A university robotics group needs a three-finger servo robotic hand for its bench. The group studies how slender, many-jointed fingers hold, lift and turn a light object, and feel where it touches them. Its own workshop will build the hands, a few a year, for itself and for partner groups.

The hand works palm up on an ordinary table. It stands free, because it is moved between benches and demonstrations. Each finger must bend toward the palm and also sideways, so that the three can turn an object without letting go. Use is indoors, dry and at room temperature, in supervised sessions. Students will overload it, so a failed drive must be replaceable at the bench with hand tools and without breaking anything. A computer commands the hand over USB. A hollow practice drum comes with it.

| Need | Target or limit |
|---|---|
| Hands a year | 5 |
| Load shared by the three fingertips | 0.12 kg |
| Lift of the held drum | at least 45 mm |
| Turn of the held drum, without regrasping | at least 30° each way |
| Reach of a straight finger from the palm's centre | at least 280 mm |
| Standing free, load held off centre | up to 120 mm, any direction |
| Foot of the hand | inside a 250 mm circle |
| Mass with controls and drum | at most 1.2 kg |
| Touch on the gripping side of each fingertip | felt from 0.3 N |
| Practice drum | at most 120 mm across, 110 mm long, 0.12 kg |
| Supply, already on the bench | 6 V, up to 30 A, XT60 plug |
| Emergency stop | outside the fingers' reach; cuts drive power; releasing it starts nothing |

# The design

**1. What the load asks of a finger**

The load is 0.12 kg, or 0.04 kg a tip. That is small beside the finger itself, which I estimate at 0.175 kg beyond its first joint. The finger's own weight therefore sizes the drives. The worst case is a finger held straight and level. Normal work is curled, with the drum above the palm.

**2. Motors in the joints, not in the base**

Cords from motors in the base would lighten the fingers. But seven joints need up to fourteen cords through each finger, and every bend changes the length of the cords that run past it. A hobby servo in each joint brings its own gears, position feedback and motor driver, and can be changed singly. I accept the heavier finger.

**3. Seven joints, alternately curl and side**

Curl joints alone can close on a drum but cannot carry the tips round it. So the axes alternate: four curl, three side.

A micro servo of 23 × 12 mm sets the pitch. The yoke's bridge starts 12.3 mm beyond one axis, is 4.5 mm thick behind the next servo, and that servo's pocket reaches back 17.2 mm from its own axis: 34 mm in all. The first axis lies 61.7 mm from the palm's centre, and the pad ends 45.5 mm beyond the last axis. Six joints would reach 61.7 + 5 × 34 + 45.5 = 277 mm, just short. Seven reach 311 mm.

**4. A stronger servo at the root**

- J1, level and empty: 0.175 kg × 9.81 × 0.122 m = 0.21 N m. The load adds 0.04 × 9.81 × 0.246 = 0.10, so 0.31 N m.
- A micro servo stalls at 0.38 N m, and I rate it for a third of that, 0.13. It would be overloaded at J1 even empty.
- J1 therefore gets a 28 × 13 mm servo: 0.75 N m at stall, 0.25 continuous.
- J2 to J7 keep the micro servo. J3 needs about 0.18 N m straight and loaded. J2 needs 0.24 when J1 stands upright and the rest lies level.

Those loaded figures exceed the continuous ratings but stay below two thirds of stall. The straight, loaded finger is a pose to pass through. Curled round the drum, I estimate at most 0.12 N m at any joint.

**5. A joint that comes apart**

Each link but the fingertip is a yoke with the next servo's cradle on its bridge, turned a quarter turn. One 3 mm cheek takes the servo's cross horn in a seat 1 mm deep, which carries the torque. Two screws hold the horn there and a centre screw holds it on the spline. The other cheek turns on a pin.

A pin printed on the cradle would need the cheeks sprung over it at every repair. Instead, a separate acetal pin goes in after the yoke is on. It is pressed 0.04 mm into a 5 mm seat and kept by its head and an E-clip. Its 4.4 mm journal runs in a 4.5 mm bore. The clip leaves 0.2 mm to the cradle.

At J1's stall the horn cheek's neck, about 15 × 3 mm, sees 750 N mm ÷ 112 mm³ = 6.7 MPa, which printed ABS carries: it breaks at about 30 MPa along its layers and about half that across them.

The curl joints beyond J1 move from -80 to 95°, 175° of the servo's 200. With the horn centred to the nearest tooth, within 4.3° because it fits either way round, the servo's own stops lie at least 8° beyond the limits.

**6. Fingertips that feel**

A rigid tip with a switch would report contact but no direction. Here a silicone pad of 60 Shore A grips a dovetail rail by its foot, while its tip stands free over a relief of 0.3 to 1.2 mm. A 3 × 2 mm magnet in that tip moves over a three-axis Hall chip in the rail. The free tip should land on the blade at about 2 N, which limits an overload. Both figures of the sensor, sensitivity and landing force, need testing. The outer pads carry no sensor.

**7. A light stand that does not tip**

Three-millimetre plywood makes the base, four legs and top disc. The base in 3 mm steel would be steadier, but 21,200 mm² × 3 mm weighs about 0.5 kg against 0.04 kg, and would take the whole past 1.2 kg.

Four lobes reach 107 mm. Between lobes the tipping edge lies 82 mm out. With the load at 120 mm it overturns by 0.12 × 38 = 4.6 kg mm, while palm and stand hold back 0.17 × 82 = 14 kg mm. The fingers' common centre may then lie up to 100 mm out. Fingers rooted round the palm and reaching to a load at 120 mm should stay inside that. Carried well beyond 120 mm to one side, the drum can tip the stand. The controller therefore works out the drum's place from the joint angles and refuses any pose that takes it past 120 mm.

The palm's top is 72 mm above the table. Its arms fall 10° outward, and a straight finger at zero still clears the table by about 17 mm at the pad.

**8. Power, leads and stop**

At stall a finger draws 1.7 + 6 × 1.2 = 8.9 A, and the hand 26.7 A, or 160 W. Each finger is to have a 10 A fuse and each servo a resettable one.

Leads hang outside the links in loose loops, at least 100 mm longer than the farthest pose needs. Threading them through the joints would make every servo change a rewiring job. At 0.9 m a lead of 0.14 mm² cores loses about 0.3 V at a micro servo's stall.

The board, which is to carry the microcontroller with its USB socket, sits in a box behind the hand, its near face 325 mm from the palm's centre. The mushroom button on top is to clear a latch that cuts all three servo rails. Only a start command sets the latch again.

The box clears an outstretched finger by only 14 mm. Left loose and pushed closer, it would bring the stop within the fingers' reach, so a strip of 3 mm plywood joins it to the base plate. The strip's T-shaped heads are pressed 0.1 mm tight into slots in both, and come out by hand when the hand is moved. It is cranked, to lie clear of the leads on the table.

**9. Making five a year**

- *Links, hub, fingertips, box:* printed ABS. With 45 of each link shape a year, a mould is not justified. Pivot bores and pin seats are reamed, because printed holes are not true enough for them.
- *Stand, strip and drum:* laser-cut plywood and card, all flat, with tabs and slots that locate them for glue. Only the strip is pressed in instead.
- *Pads:* moulded silicone, one shape for both sides.
- *Pivot pins:* turned acetal, one shape for all 21 joints.
- *Boards:* etched and assembled FR4.
- *Bought:* servos, horns, screws, clips, magnets, connectors, stop switch.

**10. Assembly and service**

1. Glue the legs into the base. Bolt the hub to the top disc, then glue the disc onto the legs.
2. Set each centred servo into its cradle from the open side, drive its ear screws and fit the horn.
3. Solder and glue in the touch sensors, tie their cores, snap in the magnets and push on the pads.
4. Build each finger on the bench: slide the yoke over the horn, then pin, clip and three screws. Mount the finger on the hub the same way.
5. Solder the connectors to the board and fit the stop switch to the cover. Screw the board into the box, plug in and tie the leads, and close the box. Press the strip into the base plate and the box down onto its other end, with the leads on the table clear of it.
6. Power one joint at a time and store its zero. Then check, before the hand is used, that the controller refuses a pose with the drum past 120 mm.

To change a servo, take out the three screws, pull the clip, prise out the pin and slide off the yoke. Then undo the two ear screws and lift the servo out. Three of the leads unplug at a coupling. Any other is freed in the box by opening that finger's cable tie, and its spare servo needs a lead lengthened beforehand. A plain tie would have to be cut each time, so these three are releasable. Their straps, 4.8 × 1.2 mm, pass through slots of 6 × 2.2 mm in the board.

**11. Check against the brief**

| Target | Verdict |
|---|---|
| 5 a year | suits the processes; not costed |
| 0.12 kg load | not shown: curled, about 0.12 N m against an assumed 0.13 continuous; the servos' heat in a long hold is to be tested |
| Lift 45 mm | planned grasps reach 52 mm; grip to be tested |
| Turn 30° | planned grasps reach 36° each way, at 30 mm lift; grip to be tested |
| Reach 280 mm | met, 311 mm |
| Load 120 mm off centre | holds by estimate; to be tested |
| Foot in 250 mm | met, 214 mm without the strip to the box |
| 1.2 kg | estimate 0.88 kg without box and leads, about 1.1 kg with them; to be weighed |
| Touch from 0.3 N | to be tested |
| Drum | size met, 105 mm over corners, 95 mm long; mass 167 cm³ × 0.69 g/cm³ = 115 g, to be weighed |
| 6 V, 30 A, XT60 | met, 26.7 A with every servo stalled |
| Stop | place met with the strip in, the button is then 394 mm from the centre and a finger reaches 311 mm; cut-off and restart to be tested |
| Command over USB | open: the cover has the socket's opening, but the microcontroller, stop latch and fuses are not in the model yet; the board's circuit must be drawn, then tested |
| Servo change by hand tools, nothing broken | met: screws, clip, pin, plugs and cable tie all open and go back |

Weak spots, still open:

- There are no brakes, so the stop also lets the hand sag and drop its load. The group must say whether it can work with that; if not, the joints need brakes.
- J2 exceeds its continuous rating when J1 stands upright and the finger beyond J2 lies straight and level, even empty (0.15 N m). The controller must cap the time spent there, and with any straight, loaded finger, or J1 to J3 need stronger servos.

Please power no hand before the strip joins it to its box.

design.py (build123d, millimetres) builds the pieces and their assembly, and ends with product, the parts list, where each made piece names the folder of its shop programs. Its other words: bodies: what moves as one, the first standing still; joins: how the copies of a body hold; joints: a tree, each at 0 in the pose drawn; cables: drawn only; order: each copy with the way it comes from, and how far; show: about six seconds of the product at work; beside: lies by the product; yearly: how many are made in a year; spec: the ratings, loads, sizes and flows of such a product; drives: what moves each axis; tools: tool points with their payload. Part 1 of 2:

FILE: design.py
"""Three-tentacle servo hand: 21 hobby servos in printed links, palm up on a plywood stand, with a card drum on its tips."""

import functools
import math

from build123d import *


# Joint frame: origin on the axis, midway between the cheeks; X along the tentacle, Z toward the horn.
PITCH = 34
YOKE_W, CHEEK_T, CHEEK_D, NECK_W, NECK_BLEND = 37, 3, 18, 15, 8
BRIDGE_IN, BRIDGE_OUT, YOKE_R_IN, YOKE_R_OUT, EDGE_R = 12.3, 20, 2, 5, 0.8
CHEEK_OUT = YOKE_W / 2
CHEEK_IN = CHEEK_OUT - CHEEK_T
FLOOR_GAP, POCKET_PLAY, BASE_PLAY, SWING_GAP, LEAD_IN = 0.9, 0.2, 0.3, 0.5, 0.4
SWING_R = BRIDGE_IN - SWING_GAP
WALL, FLOOR_T, POST_H, POST_REACH, LOW_WALL_L, LOW_WALL_H, WALL_R = 2.5, 3, 5, 4, 12, 9.5, 8
FLOOR_Z = -CHEEK_IN + FLOOR_GAP
FLOOR_TOP = FLOOR_Z + FLOOR_T

# Servos: the 23 x 12 micro class in the links, the 28 x 13 mini class on the hub
MICRO, MINI = (23, 12), (28, 13)
MICRO_TRAVEL, MINI_TRAVEL = 200, 180  # degrees from end to end
VOLTS, SUPPLY_AMPS, MICRO_AMPS, MINI_AMPS = 6, 30, 1.2, 1.7  # a servo's current at stall
CASE_H, CASE_NOSE, CASE_R = 21, 6, 0.8
EAR_OUT, EAR_T, EAR_RISE, EAR_HOLE_OUT, EAR_HOLE, EAR_R = 4.5, 2, 16, 2.5, 2.2, 2.5
BOSS_D, BOSS_H, IDLER_BOSS_D = 11.5, 3, 6
SEAMS, SEAM_W, CASE_SCREW_D, CASE_SCREW_IN = (4, 14), 0.2, 2.4, 2
SPLINE_D, SPLINE_ROOT, SPLINE_TEETH, SHAFT_IN, SHAFT_PLAY = 4.8, 4.3, 21, 6, 0.06
CASE_Z = FLOOR_TOP + BASE_PLAY
EAR_Z = CASE_Z + EAR_RISE
BOSS_TOP = CASE_Z + CASE_H + BOSS_H
POCKET_FRONT = CASE_NOSE + POCKET_PLAY
POCKET_BACK, POCKET_SIDE = CASE_NOSE - MICRO[0] - POCKET_PLAY, MICRO[1] / 2 + POCKET_PLAY
ROOT_BACK, ROOT_SIDE = CASE_NOSE - MINI[0] - POCKET_PLAY, MINI[1] / 2 + POCKET_PLAY
PILOT_D, PILOT_DEPTH = 1.6, 7
LEAD_Z, LEAD_ROOM, CORE_D, GROMMET = CASE_Z + 2, 3, 1.1, (1.2, 2, 3.8)
# A servo comes in from the open side, over the low wall and with its lead under the ear post, and is then set down on its ears.
SERVO_LIFT = FLOOR_Z + LOW_WALL_H + BASE_PLAY - CASE_Z
BRIDGE_OPEN = PITCH + POCKET_BACK

# Horn: it slides into a seat in the cheek, which centres it and takes its torque; two screws hold it there, and the centre screw on the spline.
# To open a joint, take out these three screws, pull the clip, prise the pivot pin out by its head and slide the yoke off.
HORN_ACROSS, HORN_ALONG, HORN_ARM_W, HORN_T = 23, 19.5, 4.5, 2
HORN_HUB_D, HORN_HUB_H, HORN_WEB, HORN_CIRCLE, HORN_HOLES, HORN_HOLE = 7, 3.4, 0.8, 12, 4, 1.1
HORN_SINK, HORN_PLAY = 1, 0.2
HORN_TOP = CHEEK_IN + HORN_SINK
HORN_SCREWS = [(side * HORN_CIRCLE / 2, 0) for side in (-1, 1)]
HORN_SCREW_D, HORN_SCREW_CLEAR, HORN_HEAD_SEAT_D, HORN_HEAD_SINK = 1.4, 1.6, 2.9, 0.8
M2, M2_CLEAR, M2_PITCH, HEAD_SEAT_D = 2, 2.2, 0.4, 4.4
SPLINE_TOP = HORN_TOP - HORN_WEB
SPLINE_THREAD = 5.5
CENTRE_SCREW_L, HORN_SCREW_L, EAR_SCREW_L = 5, 4, 8
LONG_SCREW_L = 12  # in the inner ear of each hub servo

# Pivot pin: a piece of its own, pushed through the cheek after the yoke is on and held there between its head and an E-clip
PIN_HEAD_D, PIN_HEAD_T = 6, 0.8
PIN_SEAT_D, PIN_PRESS, PIN_SEAT_L, PIN_CHAMFER = 5, 0.04, 3.1, 0.3
PIVOT_D, PIVOT_PLAY, PIN_L = 4.5, 0.1, 6.8
CLIP_GROOVE_D, CLIP_GROOVE_W, CLIP_D, CLIP_T, CLIP_MOUTH = 3.2, 0.65, 7, 0.6, 2.7  # DIN 6799 size 3.2

# Fingertip and pads
TIP_BRIDGE, BLADE_T, BLADE_W, TIP_L = 17.5, 5, 26, 44
PAD_T, PAD_W, PAD_L, PAD_R = 11, 26, 28, 3.5
PAD_SHORE_A, PAD_HEEL = 60, 2  # the silicone's hardness, and a bevel that clears the link before it at full curl
RAIL_L, RAIL_W = 18, 9
RAIL_ROOT, RAIL_SQUEEZE, RAIL_GRIP_L, RAIL_BARB, RAIL_BARB_L, RAIL_BARB_H = 6.5, 0.6, 12, 0.6, 3, 2
RAIL_H = (NECK_W - BLADE_T) / 2
RAIL_END, GRIP_END = TIP_BRIDGE + RAIL_L, TIP_BRIDGE + RAIL_GRIP_L
# Touch: the pad's foot grips the rail and stands on the blade; its tip is a spring, so a push on face, rim or end moves the magnet in it.
# The tip is rated 0.4 N and grips with 0.7 N at most. Pressed at its outer edge it lands on the blade at 2 N, which stops an overload.
# A three-axis Hall sensor on a small board in the inner rail reads size and direction of the magnet's move
PAD_RELIEF, PAD_CLEAR, TIP_ROOM = (0.3, 1.2), 0.6, 1  # the relief at the foot and at the tip
SENSOR_L, SENSOR_W, SENSOR_T, SENSOR_R, SENSOR_PLAY, SENSOR_SINK = 23, 5.4, 0.8, 0.5, 0.2, 2.5
SENSOR_CHIP_X, SENSOR_HOLE, SENSOR_HOLE_GRID, SOLDER_H = 8.8, 0.6, (1.5, 2.2), 0.5
SENSOR_POLES = ["SDA", "SCL", "GND", "+3V3"]
SENSOR_X, SENSOR_Y = RAIL_END - SENSOR_L / 2, NECK_W / 2 - SENSOR_SINK
MAGNET_D, MAGNET_L, MAGNET_X, MAGNET_GRIP, MAGNET_LIP = 3, 2, 34.5, 0.3, (2, 0.6)
ROOF_Y = NECK_W / 2 + PAD_CLEAR
MAGNET_Y = ROOF_Y + MAGNET_LIP[1]
# The sensor's four cores lie two under and two over its board, with their bare ends soldered into its holes.
# They run along a channel in the bridge, where a cable tie squeezes them onto a saddle.
# They leave over a rounded corner of the pivot cheek, beside all that the link before it sweeps
CHANNEL_X, CHANNEL_W, CHANNEL_FLOOR, CHANNEL_MOUTH_R = (BRIDGE_IN + TIP_BRIDGE) / 2, 2.8, 3.7, 3.5
SADDLE_W, SADDLE_T, SADDLE_Z, TIE_PLAY, TIE_SQUEEZE = 2.4, 1.6, -11, 0.2, 0.2
SADDLE_Y = CHANNEL_FLOOR + SADDLE_T
SENSOR_HOLES_X, SENSOR_LAY = CHANNEL_X - SENSOR_X, [(-1, 1), (1, 1), (1, -1), (-1, -1)]
SENSOR_HOLES = [(SENSOR_HOLES_X + x * SENSOR_HOLE_GRID[0] / 2, y * SENSOR_HOLE_GRID[1] / 2) for x, y in SENSOR_LAY]

# Hub
HUB_D, HUB_T, HUB_TOP = 70, 4, 72
ARM_ROOT, ARM_L, ARM_FALL, ARM_HORN_SIDE, LUG_R, GUSSET = 31, 30, 10, 13, 5.5, 3
LUG_FOOT, POST_BLEND = 12, 4
HUB_BOSS_D, HUB_BOSS_H, RIB_T, RIB_REACH = 18, 6, 4, 48
KEY_L, KEY_AT, KEY_PLAY = 8, 16, 0.5  # a key under the rear rib stops the hub turning on its bolt
M5, M5_CLEAR, BOLT_L, M5_WASHER = 5, 5.5, 30, (10, 5.3, 1)

# Stand
PLY, STAND_TURN, SLOT_PLAY = 3, 4, 0.3
BASE_D, LOBE_W, LOBE_REACH, LOBES = 140, 46, 107, 4
TOP_D, LEG_W, LEG_AT, TENON_W, LEGS = 68, 22, 26.5, 13, 4
TOP_Z = HUB_TOP - HUB_T - HUB_BOSS_H - PLY
LEG_H = TOP_Z - PLY

# Servo board. Each tentacle has a row of cable tie, servo header, sensor header (2.54 pitch), transistor and fuse
BOARD_W, BOARD_L, BOARD_T, BOARD_CORNER = 120, 84, 1.6, 12
BOARD_HOLES = [(-52, -26), (-3.5, -26), (52, -26), (-36, 35), (14, 35)]
GRID, POST, POST_HOLE, POST_UP, POST_DOWN = 2.54, 0.64, 1, 6, 3
SERVO_WAYS, SENSOR_WAYS, STOP_WAYS = (3, 7), (4, 1), (2, 1)  # poles, ways
ROWS, TIE_Y, HEADER_Y, SENSOR_HEADER_Y, STOP_HEADER_AT = {"right": 9, "rear": -16, "left": -41}, -37, -8, 5, (30, -30)
TIE_W, TIE_T, TIE_HEAD = 2.5, 1, (4.5, 4.5, 3.5)
# The ties on the board are releasable ones, so that a servo's lead can be freed without cutting
BOARD_TIE, BOARD_TIE_HEAD, TIE_SLOT, TIE_SLOTS_APART = (4.8, 1.2), (9, 8, 5), (6, 2.2), 5
HEADER_BASE, SHROUD_H, SHROUD_T, SHROUD_PLAY = 2.5, 5, 1, 0.1
PLUG_T, PLUG_H, PLUG_KEY, CONTACT_GRIP = 2.5, 14, 0.8, 0.04
INLET_AT, INLET_BODY, INLET_PITCH, INLET_PIN, INLET_HOLE = (-15, 26), (15.5, 16.4, 8.3), 7.2, 2.5, 2.7  # XT60
INLET_LUGS, INLET_LUG_SLOT = (13.5, 6), (1.7, 0.6)
MODULE_AT = (36, 16)

BOX_AT, BOX_H, BOX_WALL, BOX_TOP_T, BOX_FLOOR_T, BOX_ROOM, BOX_PLAY, BOX_R = (35, 370), 46, 2, 3, 2, 1, 0.3, 6
BOX_POST_D, BOX_BOSS_D, BOARD_Z, COVER_HEAD_SINK = 7, 5, 7.6, 1
BOX_W, BOX_L = BOARD_W + 2 * (BOX_ROOM + BOX_WALL), BOARD_L + 2 * (BOX_ROOM + BOX_WALL)
BOX_POSTS = [(x * (BOX_W / 2 - BOX_R), y * (BOX_L / 2 - BOX_R)) for x in (-1, 1) for y in (-1, 1)]
LEAD_NOTCH, INLET_NOTCH, USB_NOTCH = (6, 21), (18, 19), (13, 19)  # wide, high
# Strip: it keeps the box, and the stop on it, out of the fingers' reach. It lies on the table between the leads of the rear and the right tentacle
STRIP_W, STRIP_HEAD, STRIP_NECK, STRIP_PRESS, STRIP_NOTCH, STRIP_AT = 8, (16, 5), 25, 0.1, (10, 5.5), (-3.5, -35.5)
STRIP_X = BOX_AT[0] + STRIP_AT[0]
STRIP_WAY = [(0, 92), (0, 108), (44, 170), (STRIP_X, 300), (STRIP_X, BOX_AT[1] + STRIP_AT[1])]
# Stop: a mushroom button for a 16 mm panel hole with a key notch, on top of the box
STOP_AT, STOP_D, STOP_PITCH, STOP_PLAY, STOP_KEY = (0, 22), 16, 1, 0.4, 1.6
STOP_COLLAR, STOP_THREAD_L, STOP_BODY, STOP_LUG, STOP_LUGS_APART = (22, 5), 10, (14, 20), (0.5, 2.8, 6), 6
STOP_CAP, STOP_STEM, STOP_TRAVEL, STOP_NUT = (30, 9), (10, 5), 3, (19, 4)
COUPLING = (9, 18, 4)  # plug and socket of an extension lead

SLATS, CARD, DRUM_FLATS, DRUM_L, SLAT_GAP, TAB_W = 12, 4, 102, 95, 1, 12
DRUM_AT, DRUM_TURN = (13, -7, 237), (0, 39, 20)
SLAT_IN = DRUM_FLATS / 2 - CARD
SLAT_W = round(2 * SLAT_IN * math.tan(math.pi / SLATS) - SLAT_GAP, 1)

# Pose, J1 to J7, from the straight chain: odd axes curl toward the palm, even ones swing sideways
POSE = {"right": [12, -5, 90, -6, 37, -1, -46],
        "rear": [44, -4, 57, -33, 62, 0, -49],
        "left": [20, 19, 75, -6, 65, 2, -40]}
BEARING = {"right": -30, "rear": 90, "left": 210}
AXES = 7
OUTER = range(2, AXES + 1)

LOW = (Align.CENTER, Align.CENTER, Align.MIN)
HIGH = (Align.CENTER, Align.CENTER, Align.MAX)
ARM = Pos(ARM_ROOT, 0, 0) * Rot(Y=ARM_FALL) * Pos(ARM_L, 0, ROOT_SIDE) * Rot(X=90)
TO_SIDE_AXIS, TO_CURL_AXIS = Pos(PITCH, 0, 0) * Rot(X=-90), Pos(PITCH, 0, 0) * Rot(X=90)
SENSOR, MAGNET = Pos(SENSOR_X, SENSOR_Y, 0) * Rot(X=-90), Pos(MAGNET_X, MAGNET_Y, 0) * Rot(X=-90)
SADDLE = Pos(CHANNEL_X, SADDLE_Y, SADDLE_Z) * Rot(X=-90)


def block(x, y, z):
    """A box between the given limits."""
    return Solid.make_box(x[1] - x[0], y[1] - y[0], z[1] - z[0], Plane((x[0], y[0], z[0])))


@functools.cache
def yoke(bridge):
    """Horn cheek, pivot cheek and the bridge between them."""
    with BuildPart() as part:
        with BuildSketch(Plane.XZ) as bow:
            with Locations((bridge, 0)):
                Rectangle(bridge + CHEEK_D, YOKE_W, align=(Align.MAX, Align.CENTER))
            fillet(bow.vertices().group_by(Axis.X)[-1], YOKE_R_OUT)
        extrude(amount=CHEEK_D, both=True)
        with BuildSketch() as cheek:
            Circle(CHEEK_D / 2)
            Rectangle(bridge + 1, NECK_W, align=(Align.MIN, Align.CENTER))
            fillet(cheek.vertices().filter_by_position(Axis.X, 1, CHEEK_D / 2), NECK_BLEND)
        extrude(amount=YOKE_W, both=True, mode=Mode.INTERSECT)
        fillet([e for face in part.faces().filter_by(Axis.Z) for e in face.edges() if abs(e.center().X - bridge + YOKE_R_OUT) > 0.01], EDGE_R)
        with BuildSketch(Plane.XZ) as gap:
            with Locations((BRIDGE_IN, 0)):
                Rectangle(BRIDGE_IN + CHEEK_D, 2 * CHEEK_IN, align=(Align.MAX, Align.CENTER))
            fillet(gap.vertices().group_by(Axis.X)[-1], YOKE_R_IN)
        extrude(amount=CHEEK_D, both=True, mode=Mode.SUBTRACT)
        with BuildSketch(Plane.XY.offset(CHEEK_IN)):
            with Locations((HORN_ARM_W / 2, 0)):
                Rectangle(CHEEK_D, 2 * CHEEK_D, align=(Align.MAX, Align.CENTER))
            SlotOverall(HORN_ALONG + 2 * HORN_PLAY, HORN_ARM_W + HORN_PLAY)
            Circle(HORN_HUB_D / 2 + LEAD_IN)
        extrude(amount=HORN_SINK, mode=Mode.SUBTRACT)
        tips = [e for e in part.edges().filter_by(GeomType.CIRCLE) if abs(e.radius - CHEEK_D / 2) < 0.01]
        chamfer([e for e in tips if min(abs(e.center().Z - z) for z in (HORN_TOP, -CHEEK_IN)) < 0.01], LEAD_IN)
        with Locations((0, 0, CHEEK_OUT)):
            Hole(HEAD_SEAT_D / 2, CHEEK_T)
            with PolarLocations(HORN_CIRCLE / 2, HORN_HOLES):
                Hole(HORN_SCREW_CLEAR / 2, CHEEK_T)
            with Locations(*HORN_SCREWS):
                Hole(HORN_HEAD_SEAT_D / 2, HORN_HEAD_SINK)
        with Locations(Plane.XY.offset(-CHEEK_OUT).rotated((180, 0, 0))):
            CounterSinkHole(PIN_SEAT_D / 2, (PIN_SEAT_D + LEAD_IN) / 2, CHEEK_T, 90)
    return part.part


def ear_holes(servo):
    return [CASE_NOSE - servo[0] - EAR_HOLE_OUT, CASE_NOSE + EAR_HOLE_OUT]


def seat_holes(servo):
    """Pilot holes for the ear screws and the bearing of the pivot pin, in the servo's joint frame."""
    with BuildPart() as part:
        with Locations(*[(x, 0, EAR_Z) for x in ear_holes(servo)]):
            Cylinder(PILOT_D / 2, PILOT_DEPTH, align=HIGH)
        with Locations((0, 0, FLOOR_Z)):
            Cylinder(PIVOT_D / 2, FLOOR_T, align=LOW)
            Cone((PIVOT_D + PIN_CHAMFER) / 2, PIVOT_D / 2, PIN_CHAMFER, align=LOW)
    return part.part


def pocket(back):
    """Side view of the room that a servo is set into, with a lead-in at each ear seat."""
    front, c = POCKET_FRONT, LEAD_IN
    with BuildSketch(Plane.XZ) as section:
        Polygon((back, FLOOR_TOP), (front, FLOOR_TOP), (front, EAR_Z - c), (front + c, EAR_Z), (front + c, CHEEK_OUT), (-PITCH, CHEEK_OUT), (-PITCH, EAR_Z), (back - c, EAR_Z), (back, EAR_Z - c), align=None)
    return section.sketch


@functools.cache
def cradle():
    """Full wall, ear post, floor, back wall and low wall round a micro servo, in its joint frame."""
    back, side, top = POCKET_BACK - WALL, POCKET_SIDE + WALL, CASE_Z + CASE_H
    with BuildPart() as part:
        with BuildSketch(Plane.XZ.offset(-side)) as wall:
            Polygon((back, FLOOR_TOP), (0, FLOOR_TOP), (0, LEAD_Z + LEAD_ROOM), (CASE_NOSE, EAR_Z - POST_H), (SWING_R, EAR_Z - POST_H), (SWING_R, EAR_Z), (CASE_NOSE, top), (back, top), align=None)
            fillet(wall.vertices().filter_by_position(Axis.X, CASE_NOSE - 1, CASE_NOSE + 1).sort_by(Axis.Y)[-1], WALL_R)
        extrude(amount=WALL)
        add(block((POCKET_FRONT, SWING_R), (-POST_REACH, side), (EAR_Z - POST_H, EAR_Z)))
        with BuildSketch():
            Circle(SWING_R)
            Rectangle(-back, 2 * SWING_R, align=(Align.MAX, Align.CENTER))
        extrude(amount=CHEEK_OUT, both=True, mode=Mode.INTERSECT)
        with BuildSketch(Plane.XY.offset(FLOOR_Z)):
            Circle(side)
            Rectangle(-back, 2 * side, align=(Align.MAX, Align.CENTER))
        extrude(amount=FLOOR_T)
        add(block((back, POCKET_BACK), (-side, side), (FLOOR_Z, EAR_Z)))
        add(block((back, POCKET_BACK + LOW_WALL_L), (-side, -POCKET_SIDE), (FLOOR_Z, FLOOR_Z + LOW_WALL_H)))
        fillet(part.faces().sort_by(Axis.Z)[0].edges(), EDGE_R)
        rims = [e for e in part.edges().filter_by(Axis.X) if abs(abs(e.center().Y) - POCKET_SIDE) < 0.01 and e.center().Z > CASE_Z + 1]
        chamfer([e for e in rims if e.length > LOW_WALL_L - 1], LEAD_IN)
    return part.part


def bracket(to_next, horn_side, pivot_side):
    """A yoke with the cradle of the next servo on its bridge, turned a quarter turn. The bridge ends behind the servo on the cradle's open side."""
    with BuildPart() as part:
        add(yoke(horn_side).split(Plane.XY, Keep.TOP))
        add(yoke(pivot_side).split(Plane.XY, Keep.BOTTOM))
        with Locations(to_next):
            add(cradle())
            add(seat_holes(MICRO), mode=Mode.SUBTRACT)
        extrude(to_next * pocket(POCKET_BACK), amount=POCKET_SIDE, both=True, mode=Mode.SUBTRACT)
    return part.part


@functools.cache
def make_curl_link():
    """Turns about a curl axis and carries the servo of the next side axis."""
    return bracket(TO_SIDE_AXIS, BRIDGE_OPEN, BRIDGE_OUT)


@functools.cache
def make_side_link():
    """Turns about a side axis and carries the servo of the next curl axis."""
    return bracket(TO_CURL_AXIS, BRIDGE_OUT, BRIDGE_OPEN)


def dovetail(squeeze=0.0):
    """Section of the rail that a pad is pushed onto, seen along the fingertip."""
    root, top, foot = (RAIL_ROOT - squeeze) / 2, (RAIL_W - squeeze) / 2, BLADE_T / 2
    with BuildSketch(Plane.YZ.offset(TIP_BRIDGE)) as section:
        Polygon((foot, -root), (foot + RAIL_H - 1, -top), (foot + RAIL_H, -top), (foot + RAIL_H, top), (foot + RAIL_H - 1, top), (foot, root), align=None)
    return section.sketch


def lead_way():
    """The channel that rises from under the sensor's holes to the saddle, the way of the tie round the saddle, and the mouth."""
    seat, top, wall = SENSOR_W / 2 + SENSOR_PLAY, NECK_W / 2, CHANNEL_X - CHANNEL_W / 2
    strap, head = TIE_W / 2 + TIE_PLAY, TIE_HEAD[1] / 2 + TIE_PLAY
    with BuildPart() as part:
        with BuildSketch(Plane.YZ.offset(CHANNEL_X)):
            Polygon((CHANNEL_FLOOR, -2 * seat), (SADDLE_Y, SADDLE_Z + strap), (top, SADDLE_Z + strap), (top, seat), (CHANNEL_FLOOR, seat), align=None)
        extrude(amount=CHANNEL_W / 2, both=True)
        add(block((BRIDGE_IN, TIP_BRIDGE), (CHANNEL_FLOOR - TIE_T - TIE_PLAY, SADDLE_Y), (SADDLE_Z - strap, SADDLE_Z + strap)))
        with Locations(SADDLE):
            Box(SADDLE_W, 2 * strap, SADDLE_T, align=HIGH, mode=Mode.SUBTRACT)
        with BuildSketch(Plane.XZ.offset(-SADDLE_Y)) as mouth:
            out = -CHEEK_OUT - TIE_PLAY
            Polygon((BRIDGE_IN, SADDLE_Z + head), (BRIDGE_IN, SADDLE_Z - head), (wall, SADDLE_Z - head), (wall, out), (0, out), (0, out - 1), (TIP_BRIDGE, out - 1), (TIP_BRIDGE, SADDLE_Z + head), align=None)
            fillet(mouth.vertices().sort_by_distance((wall, out))[0], CHANNEL_MOUTH_R)
        extrude(amount=SADDLE_Y - CHEEK_D / 2)
    return part.part


def make_fingertip():
    with BuildPart() as part:
        add(yoke(TIP_BRIDGE))
        with BuildSketch(Plane.XZ):
            with Locations((TIP_L - BLADE_W / 2, 0)):
                Circle(BLADE_W / 2)
                Rectangle(TIP_L - BLADE_W / 2 - TIP_BRIDGE + YOKE_R_OUT, BLADE_W, align=(Align.MAX, Align.CENTER))
        extrude(amount=BLADE_T / 2, both=True)
        with BuildPart() as rail:
            extrude(dovetail(), amount=RAIL_L)
            chamfer(rail.faces().sort_by(Axis.X)[-1].edges().sort_by(Axis.Y)[1:], LEAD_IN)
            with BuildSketch(Plane.XZ.offset(LEAD_IN - NECK_W / 2)):
                with Locations((GRIP_END, 0)):
                    Polygon((0, -RAIL_W / 2 - RAIL_BARB), (RAIL_BARB_L, LEAD_IN - RAIL_W / 2), (RAIL_BARB_L, RAIL_W / 2 - LEAD_IN), (0, RAIL_W / 2 + RAIL_BARB), align=None)
            extrude(amount=RAIL_BARB_H)
        mirror(rail.part, about=Plane.XZ)
        add(block((BRIDGE_IN, RAIL_END), (SENSOR_Y, NECK_W / 2), (-SENSOR_W / 2 - SENSOR_PLAY, SENSOR_W / 2 + SENSOR_PLAY)), mode=Mode.SUBTRACT)
        add(lead_way(), mode=Mode.SUBTRACT)
    return part.part


def pad_room():
    """The chamber round the rail's end, whose rear wall the barbs catch, and the magnet's pocket behind a lip."""
    side = RAIL_W / 2 + RAIL_BARB + PAD_CLEAR
    with BuildPart() as part:
        add(block((GRIP_END, RAIL_END + TIP_ROOM), (BLADE_T / 2, ROOF_Y), (-side, side)))
        with Locations(MAGNET):
            Cylinder((MAGNET_D - MAGNET_GRIP) / 2, MAGNET_L, align=LOW)
            Cylinder(MAGNET_LIP[0] / 2, MAGNET_LIP[1], align=HIGH)
    return part.part


def pad_relief():
    """The wedge between the blade and the pad's free tip."""
    (root, tip), back, end = PAD_RELIEF, BLADE_T / 2, TIP_BRIDGE + PAD_L + LEAD_IN
    with BuildPart() as part:
        with BuildSketch():
            Polygon((GRIP_END, back), (end, back), (end, back + tip), (GRIP_END + root, back + root), align=None)
        extrude(amount=PAD_W, both=True)
    return part.part


def make_pad():
    with BuildPart() as part:
        with BuildSketch(Plane.XZ.offset(-BLADE_T / 2)):
            with Locations((TIP_BRIDGE + PAD_L - PAD_W / 2, 0)):
                Circle(PAD_W / 2)
                Rectangle(PAD_W, PAD_W, align=(Align.MAX, Align.CENTER), mode=Mode.SUBTRACT)
                Rectangle(PAD_L - PAD_W / 2, PAD_W, align=(Align.MAX, Align.CENTER))
        extrude(amount=-PAD_T)
        fillet(part.faces().sort_by(Axis.Y)[-1].edges().sort_by(Axis.X)[1:], PAD_R)
        with BuildSketch():
            with Locations((TIP_BRIDGE, BLADE_T / 2 + PAD_T)):
                RegularPolygon(PAD_HEEL, 4)
        extrude(amount=PAD_W, both=True, mode=Mode.SUBTRACT)
        add(pad_relief(), mode=Mode.SUBTRACT)
        extrude(dovetail(RAIL_SQUEEZE), amount=RAIL_GRIP_L, mode=Mode.SUBTRACT)
        add(pad_room(), mode=Mode.SUBTRACT)
    return part.part


def make_touch_sensor():
    """The bare board: the chip lies at +X, the holes of its four cores at -X."""
    with BuildPart() as part:
        with BuildSketch():
            RectangleRounded(SENSOR_L, SENSOR_W, SENSOR_R)
            with Locations(*SENSOR_HOLES):
                Circle(SENSOR_HOLE / 2, mode=Mode.SUBTRACT)
        extrude(amount=SENSOR_T)
    return part.part


def make_pivot_pin():
    """The head bears at z = 0; then seat, clip groove and journal."""
    head, seat, groove, journal = PIN_HEAD_D / 2, (PIN_SEAT_D + PIN_PRESS) / 2, CLIP_GROOVE_D / 2, (PIVOT_D - PIVOT_PLAY) / 2
    c, collar = PIN_CHAMFER, PIN_SEAT_L + CLIP_GROOVE_W
    with BuildPart() as part:
        with BuildSketch(Plane.XZ):
            Polygon((0, -PIN_HEAD_T), (head - c, -PIN_HEAD_T), (head, c - PIN_HEAD_T), (head, 0), (seat, 0), (seat, PIN_SEAT_L - c), (seat - c / 2, PIN_SEAT_L),
                    (groove, PIN_SEAT_L), (groove, collar), (journal, collar), (journal, PIN_L - c), (journal - c, PIN_L), (0, PIN_L), align=None)
        revolve(axis=Axis.Z)
    return part.part


def make_hub():
    """Top face at z = 0. Each of the three arms is the cradle of a first servo."""
    seat, ear_end = -ROOT_SIDE, CASE_NOSE - MINI[0] - EAR_OUT
    with BuildPart() as arm:
        with BuildSketch(Plane.XZ.offset(ROOT_SIDE)):
            Polygon((-ARM_L, FLOOR_Z), (0, FLOOR_Z), (0, LEAD_Z + LEAD_ROOM), (SWING_R, EAR_Z - POST_H), (SWING_R, EAR_Z), (0, ARM_HORN_SIDE), (-ARM_L, ARM_HORN_SIDE), align=None)
        extrude(amount=HUB_T)
        with BuildSketch(Plane.XY.offset(FLOOR_Z)):
            Polygon((-LUG_FOOT, seat), (0, seat), (0, 0), Vector(LUG_R, 0).rotate(Axis.Z, 145), align=None)
            Circle(LUG_R)
        extrude(amount=FLOOR_T)
        with BuildSketch(Plane.XY.offset(EAR_Z - POST_H)):
            Polygon((ear_end - GUSSET, seat), (ROOT_BACK, seat), (ROOT_BACK, MINI[1] / 2), (ear_end - 1, MINI[1] / 2), align=None)
            Polygon((POCKET_FRONT, seat), (SWING_R, seat), (SWING_R, POST_REACH), (POCKET_FRONT, POST_REACH), align=None)
        extrude(amount=POST_H)
        with BuildSketch():
            Circle(SWING_R)
            Rectangle(HUB_D, 2 * SWING_R, align=(Align.MAX, Align.CENTER))
        extrude(amount=YOKE_W, both=True, mode=Mode.INTERSECT)
        extrude(pocket(ROOT_BACK), amount=ROOT_SIDE, both=True, mode=Mode.SUBTRACT)
        fillet([e for e in arm.edges().filter_by(GeomType.CIRCLE) if abs(e.center().Z - EAR_Z) < 0.01 and e.center().Y > seat], EDGE_R)
        post = [e for e in arm.edges().filter_by(Axis.X) if abs(e.center().Z - EAR_Z + POST_H) < 0.01 and e.center().X < ROOT_BACK]
        fillet(min(post, key=lambda e: e.center().Y), POST_BLEND)
        fillet(arm.faces().sort_by(Axis.Y)[-1].edges().sort_by(Axis.Z)[:-1], EDGE_R)
        add(seat_holes(MINI), mode=Mode.SUBTRACT)
    bottom = -HUB_T - HUB_BOSS_H
    arms = [Rot(Z=bearing) for bearing in BEARING.values()]
    with BuildPart() as part:
        Cylinder(HUB_D / 2, HUB_T, align=HIGH)
        with Locations(*[turn * ARM for turn in arms]):
            add(block((-ARM_L, 0), (seat, 0), (FLOOR_Z, ARM_HORN_SIDE)), mode=Mode.SUBTRACT)
            add(arm.part)
        Cylinder(HUB_BOSS_D / 2, -bottom, align=HIGH)
        with BuildSketch(*[Plane(turn * Plane.XZ.location) for turn in arms]):
            Polygon((0, bottom), (RIB_REACH, bottom), (RIB_REACH + HUB_BOSS_H, bottom + HUB_T), (ARM_ROOT, -HUB_T / 2), (0, -HUB_T / 2), align=None)
        extrude(amount=RIB_T / 2, both=True)
        with Locations((0, KEY_AT, bottom)):
            Box(RIB_T, KEY_L, PLY - LEAD_IN, align=HIGH)
        chamfer(part.edges().group_by(Axis.Z)[0], LEAD_IN)
        Hole(M5_CLEAR / 2)
    return part.part


def mortises():
    with BuildSketch() as slots:
        with PolarLocations(LEG_AT, LEGS):
            Rectangle(PLY + SLOT_PLAY, TENON_W + SLOT_PLAY)
    return slots.sketch


def strip_slot():
    """Takes one end of the strip: the head is pressed in, the neck has play."""
    with BuildSketch() as slot:
        Rectangle(STRIP_HEAD[0] - STRIP_PRESS, STRIP_HEAD[1] + SLOT_PLAY)
        Rectangle(STRIP_W + SLOT_PLAY, STRIP_NECK, align=(Align.CENTER, Align.MIN))
    return slot.sketch


def make_strip():
    """Drawn where it lies, from the base plate to the box."""
    with BuildPart() as part:
        with BuildSketch():
            Polygon(*[(x + STRIP_W / 2, y) for x, y in STRIP_WAY], *[(x - STRIP_W / 2, y) for x, y in reversed(STRIP_WAY)], align=None)
            with Locations(STRIP_WAY[0], STRIP_WAY[-1]):
                Rectangle(*STRIP_HEAD)
        extrude(amount=PLY)
    return part.part


def make_base_plate():
    with BuildPart() as part:
        with BuildSketch():
            Circle(BASE_D / 2)
            for lobe in range(LOBES // 2):
                SlotOverall(2 * LOBE_REACH, LOBE_W, rotation=lobe * 360 / LOBES)
            add(Rot(Z=-STAND_TURN) * Pos(*STRIP_WAY[0]) * strip_slot(), mode=Mode.SUBTRACT)
            add(mortises(), mode=Mode.SUBTRACT)
        extrude(amount=PLY)
    return part.part


def make_top_disc():
    with BuildPart() as part:
        with BuildSketch():
            Circle(TOP_D / 2)
            Circle(M5_CLEAR / 2, mode=Mode.SUBTRACT)
            with Locations((0, KEY_AT)):
                Rectangle(RIB_T + KEY_PLAY, KEY_L + KEY_PLAY, mode=Mode.SUBTRACT)
            add(mortises(), mode=Mode.SUBTRACT)
        extrude(amount=PLY)
    return part.part


def make_leg():
    with BuildPart() as part:
        with BuildSketch() as outline:
            Rectangle(LEG_H + 2 * PLY, TENON_W)
            chamfer(outline.vertices(), LEAD_IN)
            Rectangle(LEG_H, LEG_W)
        extrude(amount=PLY)
    return part.part


def make_servo_board():
    with BuildPart() as part:
        with BuildSketch() as outline:
            Rectangle(BOARD_W, BOARD_L)
            chamfer(outline.vertices(), BOARD_CORNER)
            with Locations(*BOARD_HOLES):
                Circle(M2_CLEAR / 2, mode=Mode.SUBTRACT)
            for y, ways in ((HEADER_Y, SERVO_WAYS), (SENSOR_HEADER_Y, SENSOR_WAYS)):
                with Locations(*[(x, y) for x in ROWS.values()]):
                    with GridLocations(GRID, GRID, *ways):
                        Circle(POST_HOLE / 2, mode=Mode.SUBTRACT)
            with Locations(STOP_HEADER_AT):
                with GridLocations(GRID, GRID, *STOP_WAYS):
                    Circle(POST_HOLE / 2, mode=Mode.SUBTRACT)
            with Locations(*[(x, TIE_Y) for x in ROWS.values()]):
                with GridLocations(TIE_SLOTS_APART, 0, 2, 1):
                    SlotOverall(*TIE_SLOT, rotation=90, mode=Mode.SUBTRACT)
            with Locations(INLET_AT):
                with GridLocations(INLET_PITCH, 0, 2, 1):
                    Circle(INLET_HOLE / 2, mode=Mode.SUBTRACT)
                with Locations(*[(side * INLET_LUGS[0] / 2, INLET_LUGS[1]) for side in (-1, 1)]):
                    SlotOverall(*INLET_LUG_SLOT, rotation=90, mode=Mode.SUBTRACT)
        extrude(amount=BOARD_T)
    return part.part


def make_box_base():
    """Floor with the bosses of the board and the four posts that carry the cover."""
    inset, top = BOX_WALL + BOX_PLAY, BOX_H - BOX_TOP_T
    with BuildPart() as part:
        with BuildSketch():
            RectangleRounded(BOX_W - 2 * inset, BOX_L - 2 * inset, BOX_R - inset)
            add(Pos(*STRIP_AT) * Rot(Z=180) * strip_slot(), mode=Mode.SUBTRACT)
        extrude(amount=BOX_FLOOR_T)
        with Locations(*BOX_POSTS):
            Cylinder(BOX_POST_D / 2, top, align=LOW)
        chamfer(part.edges().group_by(Axis.Z)[-1], 2 * LEAD_IN)
        with Locations(*BOARD_HOLES):
            Cylinder(BOX_BOSS_D / 2, BOARD_Z, align=LOW)
            Hole(PILOT_D / 2)
        with Locations(*[(x, y, top) for x, y in BOX_POSTS]):
            Hole(PILOT_D / 2, EAR_SCREW_L)
    return part.part


def make_box_cover():
    """Its notches are open below, so that it comes down over leads that are already plugged in."""
    with BuildPart() as part:
        with BuildSketch(Plane.XY.offset(BOX_H)):
            RectangleRounded(BOX_W, BOX_L, BOX_R)
        extrude(amount=BOX_PLAY - BOX_H)
        chamfer(part.edges().group_by(Axis.Z)[-1], EDGE_R)
        with BuildSketch():
            RectangleRounded(BOX_W - 2 * BOX_WALL, BOX_L - 2 * BOX_WALL, BOX_R - BOX_WALL)
        extrude(amount=BOX_H - BOX_TOP_T, mode=Mode.SUBTRACT)
        chamfer(part.faces().sort_by(Axis.Z)[0].inner_wires()[0].edges(), LEAD_IN)
        for side, notches in ((-1, [(STRIP_AT[0], STRIP_NOTCH), *[(x, LEAD_NOTCH) for x in ROWS.values()]]), (1, [(INLET_AT[0], INLET_NOTCH), (MODULE_AT[0], USB_NOTCH)])):
            with BuildSketch(Plane.XZ.offset(-side * BOX_L / 2)):
                for x, (width, height) in notches:
                    with Locations((x, 0)):
                        RectangleRounded(width, 2 * height, BOX_WALL)
            extrude(amount=BOX_WALL, both=True, mode=Mode.SUBTRACT)
        with Locations(*[(x, y, BOX_H) for x, y in BOX_POSTS]):
            CounterBoreHole(M2_CLEAR / 2, HEAD_SEAT_D / 2, COVER_HEAD_SINK, BOX_TOP_T)
        with Locations((*STOP_AT, BOX_H)):
            CounterSinkHole((STOP_D + STOP_PLAY) / 2, (STOP_D + STOP_PLAY) / 2 + LEAD_IN, BOX_TOP_T, 90)
            with Locations((0, STOP_D / 2)):
                Box(STOP_KEY + STOP_PLAY, 2 * STOP_KEY + STOP_PLAY, BOX_TOP_T, align=HIGH, mode=Mode.SUBTRACT)
    return part.part


def make_drum_end():
    with BuildPart() as part:
        with BuildSketch():
            RegularPolygon(SLAT_IN, SLATS, major_radius=False, rotation=180 / SLATS)
            with PolarLocations(SLAT_IN, SLATS):
                Rectangle(2 * CARD, TAB_W)
        extrude(amount=CARD)
    return part.part


def make_drum_slat():
    with BuildPart() as part:
        with BuildSketch():
            Rectangle(DRUM_L, SLAT_W)
            with GridLocations(DRUM_L, 0, 2, 1):
                Rectangle(2 * CARD, TAB_W + SLOT_PLAY, mode=Mode.SUBTRACT)
        extrude(amount=CARD)
    return part.part


# Bought parts


def spline():
    with BuildSketch() as section:
        Polygon(*[Vector((SPLINE_ROOT if k % 2 else SPLINE_D) / 2, 0).rotate(Axis.Z, k * 180 / SPLINE_TEETH) for k in range(2 * SPLINE_TEETH)], align=None)
    return section.sketch


def make_servo_case(servo=MICRO):
    length, width = servo
    middle = CASE_NOSE - length / 2
    with BuildPart() as part:
        with BuildSketch(Plane.XY.offset(CASE_Z)):
            with Locations((middle, 0)):
                RectangleRounded(length, width, CASE_R)
        extrude(amount=CASE_H)
        with BuildSketch(*[Plane.XY.offset(CASE_Z + seam) for seam in SEAMS]):
            with Locations((middle, 0)):
                Rectangle(length, width)
                RectangleRounded(length - 2 * SEAM_W, width - 2 * SEAM_W, CASE_R, mode=Mode.SUBTRACT)
        extrude(amount=SEAM_W, mode=Mode.SUBTRACT)
        with BuildSketch(Plane.XY.offset(EAR_Z)):
            with Locations((middle, 0)):
                RectangleRounded(length + 2 * EAR_OUT, width, EAR_R)
            with Locations(*[(x, 0) for x in ear_holes(servo)]):
                Circle(EAR_HOLE / 2, mode=Mode.SUBTRACT)
        extrude(amount=EAR_T)
        with BuildSketch(Plane.XY.offset(CASE_Z + CASE_H)):
            Circle(BOSS_D / 2)
            with Locations((-BOSS_D / 2, 0)):
                Circle(IDLER_BOSS_D / 2)
        extrude(amount=BOSS_H)
        with Locations((CASE_NOSE, 0, LEAD_Z)):
            Box(*GROMMET, align=(Align.MIN, Align.CENTER, Align.CENTER))
        with Locations((0, 0, BOSS_TOP)):
            Hole((SPLINE_D + SHAFT_PLAY) / 2, SHAFT_IN)
        with Locations((middle, 0, CASE_Z)):
            with GridLocations(length - 2 * CASE_SCREW_IN, width - 2 * CASE_SCREW_IN, 2, 2):
                Cylinder(CASE_SCREW_D / 2, 1, align=LOW, mode=Mode.SUBTRACT)
    return part.part


def make_servo_output():
    with BuildPart() as part:
        with Locations((0, 0, HORN_TOP - HORN_HUB_H)):
            Cylinder(SPLINE_D / 2, HORN_TOP - HORN_HUB_H - BOSS_TOP + SHAFT_IN, align=HIGH)
        extrude(Pos(Z=SPLINE_TOP) * spline(), amount=HORN_WEB - HORN_HUB_H)
        with Locations((0, 0, SPLINE_TOP)):
            Hole(M2 / 2, SPLINE_THREAD)
    return part.part


def make_horn():
    with BuildPart() as part:
        with BuildSketch(Plane.XY.offset(HORN_TOP)):
            SlotOverall(HORN_ALONG, HORN_ARM_W)
            SlotOverall(HORN_ACROSS, HORN_ARM_W, rotation=90)
        extrude(amount=-HORN_T)
        with Locations((0, 0, HORN_TOP)):
            Cylinder(HORN_HUB_D / 2, HORN_HUB_H, align=HIGH)
            Hole(M2_CLEAR / 2)
            with PolarLocations(HORN_CIRCLE / 2, HORN_HOLES):
                Hole(HORN_HOLE / 2)
        extrude(Pos(Z=SPLINE_TOP) * spline(), amount=HORN_WEB - HORN_HUB_H, mode=Mode.SUBTRACT)
    return part.part


def make_magnet():
    with BuildPart() as part:
        Cylinder(MAGNET_D / 2, MAGNET_L, align=LOW)
        chamfer(part.edges().filter_by(GeomType.CIRCLE), 0.15)
    return part.part


def make_pivot_clip():
    """E-clip, open toward +X."""
    with BuildPart() as part:
        with BuildSketch():
            Circle(CLIP_D / 2)
            Circle(CLIP_GROOVE_D / 2, mode=Mode.SUBTRACT)
            Rectangle(CLIP_D, CLIP_MOUTH, align=(Align.MIN, Align.CENTER), mode=Mode.SUBTRACT)
            with Locations((CLIP_GROOVE_D / 4, 0)):
                Polygon((0, 0), (CLIP_D, -CLIP_D / 2), (CLIP_D, CLIP_D / 2), align=None, mode=Mode.SUBTRACT)
            with PolarLocations(CLIP_GROOVE_D / 2, 2, 120, 240):
                Circle(CLIP_GROOVE_D / 4, mode=Mode.SUBTRACT)
        extrude(amount=CLIP_T)
    return part.part


def plug_section(poles, play=0.0):
    """The two bevelled corners let a plug into its way one way round only."""
    with BuildSketch() as section:
        Rectangle(poles * GRID + 2 * play, PLUG_T + 2 * play)
        chamfer(section.vertices().group_by(Axis.Y)[0], PLUG_KEY)
    return section.sketch


def make_header(size=SERVO_WAYS):
    poles, ways = size
    way = plug_section(poles, SHROUD_PLAY)
    with BuildPart() as part:
        Box(poles * GRID + 2 * SHROUD_T, ways * GRID + 2 * SHROUD_T, HEADER_BASE + SHROUD_H, align=LOW)
        with BuildSketch(Plane.XY.offset(HEADER_BASE)):
            with GridLocations(0, GRID, 1, ways):
                add(way)
        extrude(amount=SHROUD_H, mode=Mode.SUBTRACT)
        with BuildSketch(Plane.XY.offset(-POST_DOWN)):
            with GridLocations(GRID, GRID, poles, ways):
                Rectangle(POST, POST)
        extrude(amount=POST_DOWN + HEADER_BASE + POST_UP)
    return part.part


def make_plug(size=SERVO_WAYS):
    with BuildPart() as part:
        extrude(plug_section(size[0]), amount=PLUG_H)
        with GridLocations(GRID, 0, size[0], 1):
            Box(POST - CONTACT_GRIP, POST - CONTACT_GRIP, POST_UP + 1, align=LOW, mode=Mode.SUBTRACT)
    return part.part


def make_supply_socket():
    """XT60, lying with its mouth toward +Y; the bevelled side keys the plug of the supply lead."""
    width, length, height = INLET_BODY
    with BuildPart() as part:
        for wall, depth, mode in ((0, length - INLET_PIN, Mode.ADD), (0.7, length / 2, Mode.SUBTRACT)):
            with BuildSketch(Plane.XZ.offset(-length)) as section:
                with Locations((0, height / 2)):
                    Rectangle(width - 2 * wall, height - 2 * wall)
                chamfer(section.vertices().group_by(Axis.X)[0], 2.4 - wall / 2)
            extrude(amount=depth, mode=mode)
        with GridLocations(INLET_PITCH, 0, 2, 1):
            with Locations((0, 0, -POST_DOWN)):
                Cylinder(INLET_PIN / 2, POST_DOWN + height / 2, align=LOW)
            with Locations(Pos(0, -INLET_PIN / 2 - 0.5, height / 2) * Rot(X=-90)):
                Cylinder(1.75, length, align=LOW)
        with Locations(*[(side * INLET_LUGS[0] / 2, INLET_LUGS[1], -POST_DOWN) for side in (-1, 1)]):
            Box(0.4, 1.2, POST_DOWN + height / 2, align=LOW)
    return part.part


def make_stop_switch():
    """The collar bears on the panel at z = 0."""
    with BuildPart() as part:
        Cylinder(STOP_COLLAR[0] / 2, STOP_COLLAR[1], align=LOW)
        Cylinder(STOP_D / 2, STOP_THREAD_L, align=HIGH)
        Cylinder(STOP_BODY[0] / 2, STOP_BODY[1], align=HIGH)
        with Locations((0, STOP_D / 2)):
            Box(STOP_KEY, 2 * STOP_KEY, STOP_KEY, align=HIGH)
        with Locations((0, 0, -STOP_BODY[1])):
            with GridLocations(0, STOP_LUGS_APART, 1, 2):
                Box(*STOP_LUG, align=HIGH)
        with Locations((0, 0, STOP_COLLAR[1])):
            Hole((STOP_STEM[0] + SHAFT_PLAY) / 2, STOP_STEM[1] + STOP_TRAVEL)
    return part.part


def make_stop_button():
    with BuildPart() as part:
        with Locations((0, 0, STOP_COLLAR[1] + STOP_TRAVEL)):
            Cylinder(STOP_STEM[0] / 2, STOP_STEM[1] + STOP_TRAVEL, align=HIGH)
            Cylinder(STOP_CAP[0] / 2, STOP_CAP[1], align=LOW)
        fillet(part.edges().sort_by(Axis.Z)[-1], STOP_CAP[1] / 2)
    return part.part


def make_stop_nut():
    with BuildPart() as part:
        add(hexagon(*STOP_NUT))
        Hole(STOP_D / 2)
    return part.part


def make_lead_coupling():
    """Plug and socket, mated; the leads enter its ends along Y."""
    width, length, height = COUPLING
    with BuildPart() as part:
        with BuildSketch(Plane.XZ):
            RectangleRounded(width, height, EDGE_R)
        extrude(amount=length / 2, both=True)
        with BuildSketch(Plane.XZ):
            Rectangle(width, height)
            RectangleRounded(width - 2 * SEAM_W, height - 2 * SEAM_W, EDGE_R, mode=Mode.SUBTRACT)
        extrude(amount=SEAM_W, both=True, mode=Mode.SUBTRACT)
    return part.part


def cable_tie(width, under, over, strap=(TIE_W, TIE_T), head=TIE_HEAD):
    """Drawn tight round a bar, whose top lies at z = 0, and the cores on it, which run along Y."""
    strap_w, strap_t = strap
    with BuildPart() as part:
        with BuildSketch(Plane.XZ):
            with Locations((0, (over - under) / 2)):
                RectangleRounded(width + 2 * strap_t, under + over + 2 * strap_t, strap_t)
                Rectangle(width, under + over, mode=Mode.SUBTRACT)
        extrude(amount=strap_w / 2, both=True)
        with Locations((0, 0, over)):
            Box(*head, align=LOW)
    return part.part


def make_cable_tie():
    """Through two slots of the board and round the stacked leads of one tentacle."""
    return cable_tie(SERVO_WAYS[0] * CORE_D + 0.1, BOARD_T, (AXES + 2) * CORE_D, BOARD_TIE, BOARD_TIE_HEAD)


def make_tip_tie():
    """Round a fingertip's saddle and the sensor's cores."""
    return cable_tie(SADDLE_W, SADDLE_T, 2 * CORE_D - TIE_SQUEEZE)


def pan_screw(d, length, head_d, head_h, point=0.0):
    """Pan head with a cross recess; a tapping screw ends in a point."""
    with BuildPart() as part:
        Cylinder(head_d / 2, head_h, align=LOW)
        fillet(part.edges().sort_by(Axis.Z)[-1], head_h / 2)
        Cylinder(d / 2, length - point, align=HIGH)
        if point:
            with Locations((0, 0, point - length)):
                Cone(d / 10, d / 2, point, align=HIGH)
        with Locations((0, 0, head_h)):
            for turn in (0, 90):
                Box(d, d / 4, head_h / 2, rotation=(0, 0, turn), align=HIGH, mode=Mode.SUBTRACT)
    return part.part


def hexagon(flats, height):
    """A chamfered hexagon head or nut blank."""
    with BuildPart() as part:
        Cylinder(flats / math.sqrt(3), height, align=LOW)
        chamfer(part.edges().filter_by(GeomType.CIRCLE), 0.5)
        with BuildSketch():
            RegularPolygon(flats / 2, 6, major_radius=False)
        extrude(amount=height, mode=Mode.INTERSECT)
    return part.part


def make_centre_bolt():
    with BuildPart() as part:
        Cylinder(M5 / 2, BOLT_L, align=HIGH)
        chamfer(part.edges().sort_by(Axis.Z)[0], 0.6)
        add(hexagon(8, 3.5))
    return part.part


def make_centre_nut():
    with BuildPart() as part:
        add(hexagon(8, 4.7))
        with Locations((0, 0, 4.7)):
            Cylinder(3.75, 1.5, align=LOW)
        fillet(part.edges().sort_by(Axis.Z)[-1], 0.55)
        Hole(M5 / 2)
    return part.part


def ring(outside, bore, height):
    with BuildPart() as part:
        Cylinder(outside / 2, height, align=LOW)
        Hole(bore / 2)
    return part.part


# Places


def chain(finger):
    """For each axis of a tentacle: the place of its servo and of the link that it turns."""
    servo, places = HUB * Rot(Z=BEARING[finger]) * ARM, []
    for k, angle in enumerate(POSE[finger]):
        link = servo * Rot(Z=angle)
        places.append((servo, link))
        servo = link * (TO_CURL_AXIS if k % 2 else TO_SIDE_AXIS)
    return places


def plugs(header, size):
    """Places of the plugs, from the cable tie back."""
    return [header * Pos(0, (way - (size[1] - 1) / 2) * GRID, HEADER_BASE) for way in range(size[1])]


STAND = Rot(Z=STAND_TURN)
HUB = Pos(Z=HUB_TOP) * STAND
DRUM = Pos(*DRUM_AT) * Rot(*DRUM_TURN)
BOX = Pos(*BOX_AT)
BOARD = BOX * Pos(Z=BOARD_Z)
HEADERS, SENSOR_HEADERS, TIES = ({finger: BOARD * Pos(x, y, BOARD_T) for finger, x in ROWS.items()} for y in (HEADER_Y, SENSOR_HEADER_Y, TIE_Y))
PLUGS = {finger: plugs(at, SERVO_WAYS) for finger, at in HEADERS.items()}
SENSOR_PLUGS = {finger: at * Pos(Z=HEADER_BASE) for finger, at in SENSOR_HEADERS.items()}
STOP, STOP_HEADER = BOX * Pos(*STOP_AT, BOX_H), BOARD * Pos(*STOP_HEADER_AT, BOARD_T)
STOP_PLUG = STOP_HEADER * Pos(Z=HEADER_BASE)
# The couplings of three extended leads, by tentacle and way: two lie on the table, one hangs beside a link. The other leads are spliced to length
COUPLINGS = {("right", 3): ("frame", Pos(71, 163, COUPLING[2] / 2) * Rot(Z=20)),
             ("right", 4): ("frame", Pos(150, -26, COUPLING[2] / 2) * Rot(Z=-35)),
             ("left", 4): ("left link 3", Pos(-106, -120, 96) * Rot(Y=20) * Rot(X=-85))}
CHAIN = {finger: chain(finger) for finger in POSE}


def servos(*axes):
    return [CHAIN[finger][k - 1][0] for finger in CHAIN for k in axes or range(1, AXES + 1)]


def links(*axes):
    return [CHAIN[finger][k - 1][1] for finger in CHAIN for k in axes or range(1, AXES + 1)]


if __name__ == "__main__":
    leg, slat, drum_end = make_leg(), make_drum_slat(), make_drum_end()
    tip, pad, pin, sensor = make_fingertip(), make_pad(), make_pivot_pin(), make_touch_sensor()
    root_case, case, output, horn = make_servo_case(MINI), make_servo_case(MICRO), make_servo_output(), make_horn()
    screw, centre_screw, horn_screw = pan_screw(M2, EAR_SCREW_L, 3.8, 1.6, 1.6), pan_screw(M2, CENTRE_SCREW_L, 4, 1.6), pan_screw(HORN_SCREW_D, HORN_SCREW_L, 2.7, 1.1, 1.1)
    washer, clip, magnet, tie, coupling = ring(*M5_WASHER), make_pivot_clip(), make_magnet(), make_cable_tie(), make_lead_coupling()

    long_screw, tip_tie = pan_screw(M2, LONG_SCREW_L, 3.8, 1.6, 1.6), make_tip_tie()
    header, plug, sensor_header, sensor_plug = make_header(), make_plug(), make_header(SENSOR_WAYS), make_plug(SENSOR_WAYS)
    assembly = Compound(children=[
        STAND * make_base_plate(),  # Base plate-1
        *[STAND * Rot(Z=k * 360 / LEGS) * Pos(LEG_AT - PLY / 2, 0, PLY + LEG_H / 2) * Rot(Y=90) * leg for k in range(LEGS)],  # Leg
        STAND * Pos(Z=TOP_Z) * make_top_disc(),  # Top disc-1
        make_strip(),  # Strip-1
        HUB * make_hub(),  # Hub-1
        *[Pos(Z=z) * washer for z in (TOP_Z - M5_WASHER[2], HUB_TOP)],  # Washer
        Pos(Z=TOP_Z - M5_WASHER[2]) * Rot(X=180) * make_centre_bolt(),  # Centre bolt-1
        Pos(Z=HUB_TOP + M5_WASHER[2]) * make_centre_nut(),  # Centre nut-1
        *[at * make_curl_link() for at in links(1, 3)],  # Orange curl link
        *[at * make_side_link() for at in links(2, 4)],  # Orange side link
        *[at * make_curl_link() for at in links(5)],  # Red curl link
        *[at * make_side_link() for at in links(6)],  # Red side link
        *[at * tip for at in links(7)],  # Fingertip
        *[at * Rot(X=turn) * pad for at in links(7) for turn in (0, 180)],  # Pad
        *[at * SENSOR * sensor for at in links(7)],  # Touch sensor
        *[at * MAGNET * magnet for at in links(7)],  # Magnet
        *[at * SADDLE * tip_tie for at in links(7)],  # Tip tie
        *[at * root_case for at in servos(1)],  # Mini servo case
        *[at * output for at in links(1)],  # Mini servo output
        *[at * case for at in servos(*OUTER)],  # Micro servo case
        *[at * output for at in links(*OUTER)],  # Micro servo output
        *[at * horn for at in links()],  # Horn
        *[at * Pos(x, 0, EAR_Z + EAR_T) * screw for n, at in enumerate(servos()) for x in (ear_holes(MICRO) if n % AXES else ear_holes(MINI)[1:])],  # Ear screw
        *[at * Pos(ear_holes(MINI)[0], 0, EAR_Z + EAR_T) * long_screw for at in servos(1)],  # Long ear screw
        *[at * Pos(Z=HORN_TOP) * centre_screw for at in links()],  # Centre screw
        *[at * Pos(*hole, CHEEK_OUT - HORN_HEAD_SINK) * horn_screw for at in links() for hole in HORN_SCREWS],  # Horn screw
        *[at * Pos(Z=-CHEEK_OUT) * pin for at in links(1)],  # Blue pin
        *[at * Pos(Z=-CHEEK_OUT) * pin for at in links(2, 3, 4, 5)],  # Orange pin
        *[at * Pos(Z=-CHEEK_OUT) * pin for at in links(6, 7)],  # Red pin
        *[at * Pos(Z=PIN_SEAT_L - CHEEK_OUT) * Rot(Z=-90) * clip for at in links()],  # Pivot clip
        BOX * make_box_base(),  # Box base-1
        BOX * make_box_cover(),  # Box cover-1
        *[BOX * Pos(*at, BOX_H - COVER_HEAD_SINK) * screw for at in BOX_POSTS],  # Cover screw
        BOARD * make_servo_board(),  # Servo board-1
        *[BOARD * Pos(*at, BOARD_T) * screw for at in BOARD_HOLES],  # Board screw
        BOARD * Pos(*INLET_AT, BOARD_T) * make_supply_socket(),  # Supply socket-1
        STOP * make_stop_switch(),  # Stop switch-1
        STOP * make_stop_button(),  # Stop button-1
        STOP * Pos(Z=-BOX_TOP_T - STOP_NUT[1]) * make_stop_nut(),  # Stop nut-1
        STOP_HEADER * make_header(STOP_WAYS),  # Stop header-1
        STOP_PLUG * make_plug(STOP_WAYS),  # Stop plug-1
        *[at * header for at in HEADERS.values()],  # Header
        *[at * plug for ways in PLUGS.values() for at in ways],  # Plug
        *[at * sensor_header for at in SENSOR_HEADERS.values()],  # Sensor header
        *[at * sensor_plug for at in SENSOR_PLUGS.values()],  # Sensor plug
        *[at * tie for at in TIES.values()],  # Cable tie
        *[at * coupling for _, at in COUPLINGS.values()],  # Lead coupling
        *[DRUM * Rot(X=turn) * Pos(Z=DRUM_L / 2 - CARD) * drum_end for turn in (0, 180)],  # Drum end
        *[DRUM * Rot(Z=k * 360 / SLATS) * Pos(SLAT_IN, 0, 0) * Rot(Y=90) * slat for k in range(SLATS)],  # Drum slat
    ])

ORANGE, RED, BLUE, KRAFT = "#e2621f plastic", "#ae2c2c plastic", "#5f7da6 plastic", "#96703f card"
MICRO_SERVO = f"micro servo 23x12, metal gears, ball bearing, potentiometer feedback, {MICRO_TRAVEL} degrees, {VOLTS} V, 460 deg/s, {MICRO_AMPS} A and 0.38 N m at stall"
MINI_SERVO = f"high-torque mini servo 28x13, steel gears, ball bearing, potentiometer feedback, {MINI_TRAVEL} degrees, {VOLTS} V, 250 deg/s, {MINI_AMPS} A and 0.75 N m at stall"
STOP_SWITCH = "emergency stop switch for a 16 mm hole, red mushroom, latching, twist to release, positively opening gold break contact, 30 V 1 A"
OUTPUT_THREAD = [{"male": False, "d": M2, "pitch": M2_PITCH, "from": [0, 0, SPLINE_TOP], "to": [0, 0, SPLINE_TOP - SPLINE_THREAD]}]
pieces = {
    "Base plate": {"folder": "base_plate", "material": "plywood", "finish": "maple"},
    "Leg": {"folder": "leg", "material": "plywood", "finish": "maple"},
    "Top disc": {"folder": "top_disc", "material": "plywood", "finish": "maple"},
    "Strip": {"folder": "strip", "material": "plywood", "finish": "maple"},
    "Hub": {"folder": "hub", "material": "ABS", "finish": BLUE},
    "Orange curl link": {"folder": "curl_link", "material": "ABS", "finish": ORANGE},
    "Orange side link": {"folder": "side_link", "material": "ABS", "finish": ORANGE},
    "Red curl link": {"folder": "curl_link", "material": "ABS", "finish": RED},
    "Red side link": {"folder": "side_link", "material": "ABS", "finish": RED},
    "Fingertip": {"folder": "fingertip", "material": "ABS", "finish": ORANGE},
    "Pad": {"folder": "pad", "material": "silicone", "finish": f"translucent #dfb092 silicone, {PAD_SHORE_A} Shore A"},
    "Blue pin": {"folder": "pivot_pin", "material": "acetal (POM)", "finish": BLUE},
    "Orange pin": {"folder": "pivot_pin", "material": "acetal (POM)", "finish": ORANGE},
    "Red pin": {"folder": "pivot_pin", "material": "acetal (POM)", "finish": RED},
    "Touch sensor": {"folder": "touch_sensor", "material": "FR4", "finish": "green plastic"},
    "Box base": {"folder": "box_base", "material": "ABS", "finish": "black plastic"},
    "Box cover": {"folder": "box_cover", "material": "ABS", "finish": "black plastic"},
    "Drum end": {"folder": "drum_end", "material": "card", "finish": KRAFT},
    "Drum slat": {"folder": "drum_slat", "material": "card", "finish": KRAFT},
    "Mini servo case": {"bought": MINI_SERVO, "finish": "black plastic", "grams": 21},
    "Mini servo output": {"bought": MINI_SERVO, "finish": "brass", "grams": 1, "threads": OUTPUT_THREAD},
    "Micro servo case": {"bought": MICRO_SERVO, "finish": "black plastic", "grams": 15},
    "Micro servo output": {"bought": MICRO_SERVO, "finish": "brass", "grams": 1, "threads": OUTPUT_THREAD},
    "Horn": {"bought": "cross horn for a 21-tooth micro servo spline, with its 1.1 mm holes", "material": "PA6", "finish": "white plastic", "grams": 0.4},
    "Magnet": {"bought": f"MAGNET {MAGNET_D}x{MAGNET_L}"},
    "Ear screw": {"bought": f"TAPPING 2x{EAR_SCREW_L}"},
    "Long ear screw": {"bought": f"TAPPING 2x{LONG_SCREW_L}"},
    "Centre screw": {"bought": f"ISO7045 M2x{CENTRE_SCREW_L} with locking patch", "finish": "blackened steel"},
    "Horn screw": {"bought": f"TAPPING {HORN_SCREW_D}x{HORN_SCREW_L}", "finish": "blackened steel"},
    "Pivot clip": {"bought": f"DIN6799 {CLIP_GROOVE_D}"},
    "Centre bolt": {"bought": f"ISO4017 M5x{BOLT_L}"},
    "Centre nut": {"bought": "ISO7040 M5"},
    "Washer": {"bought": "ISO7089 M5"},
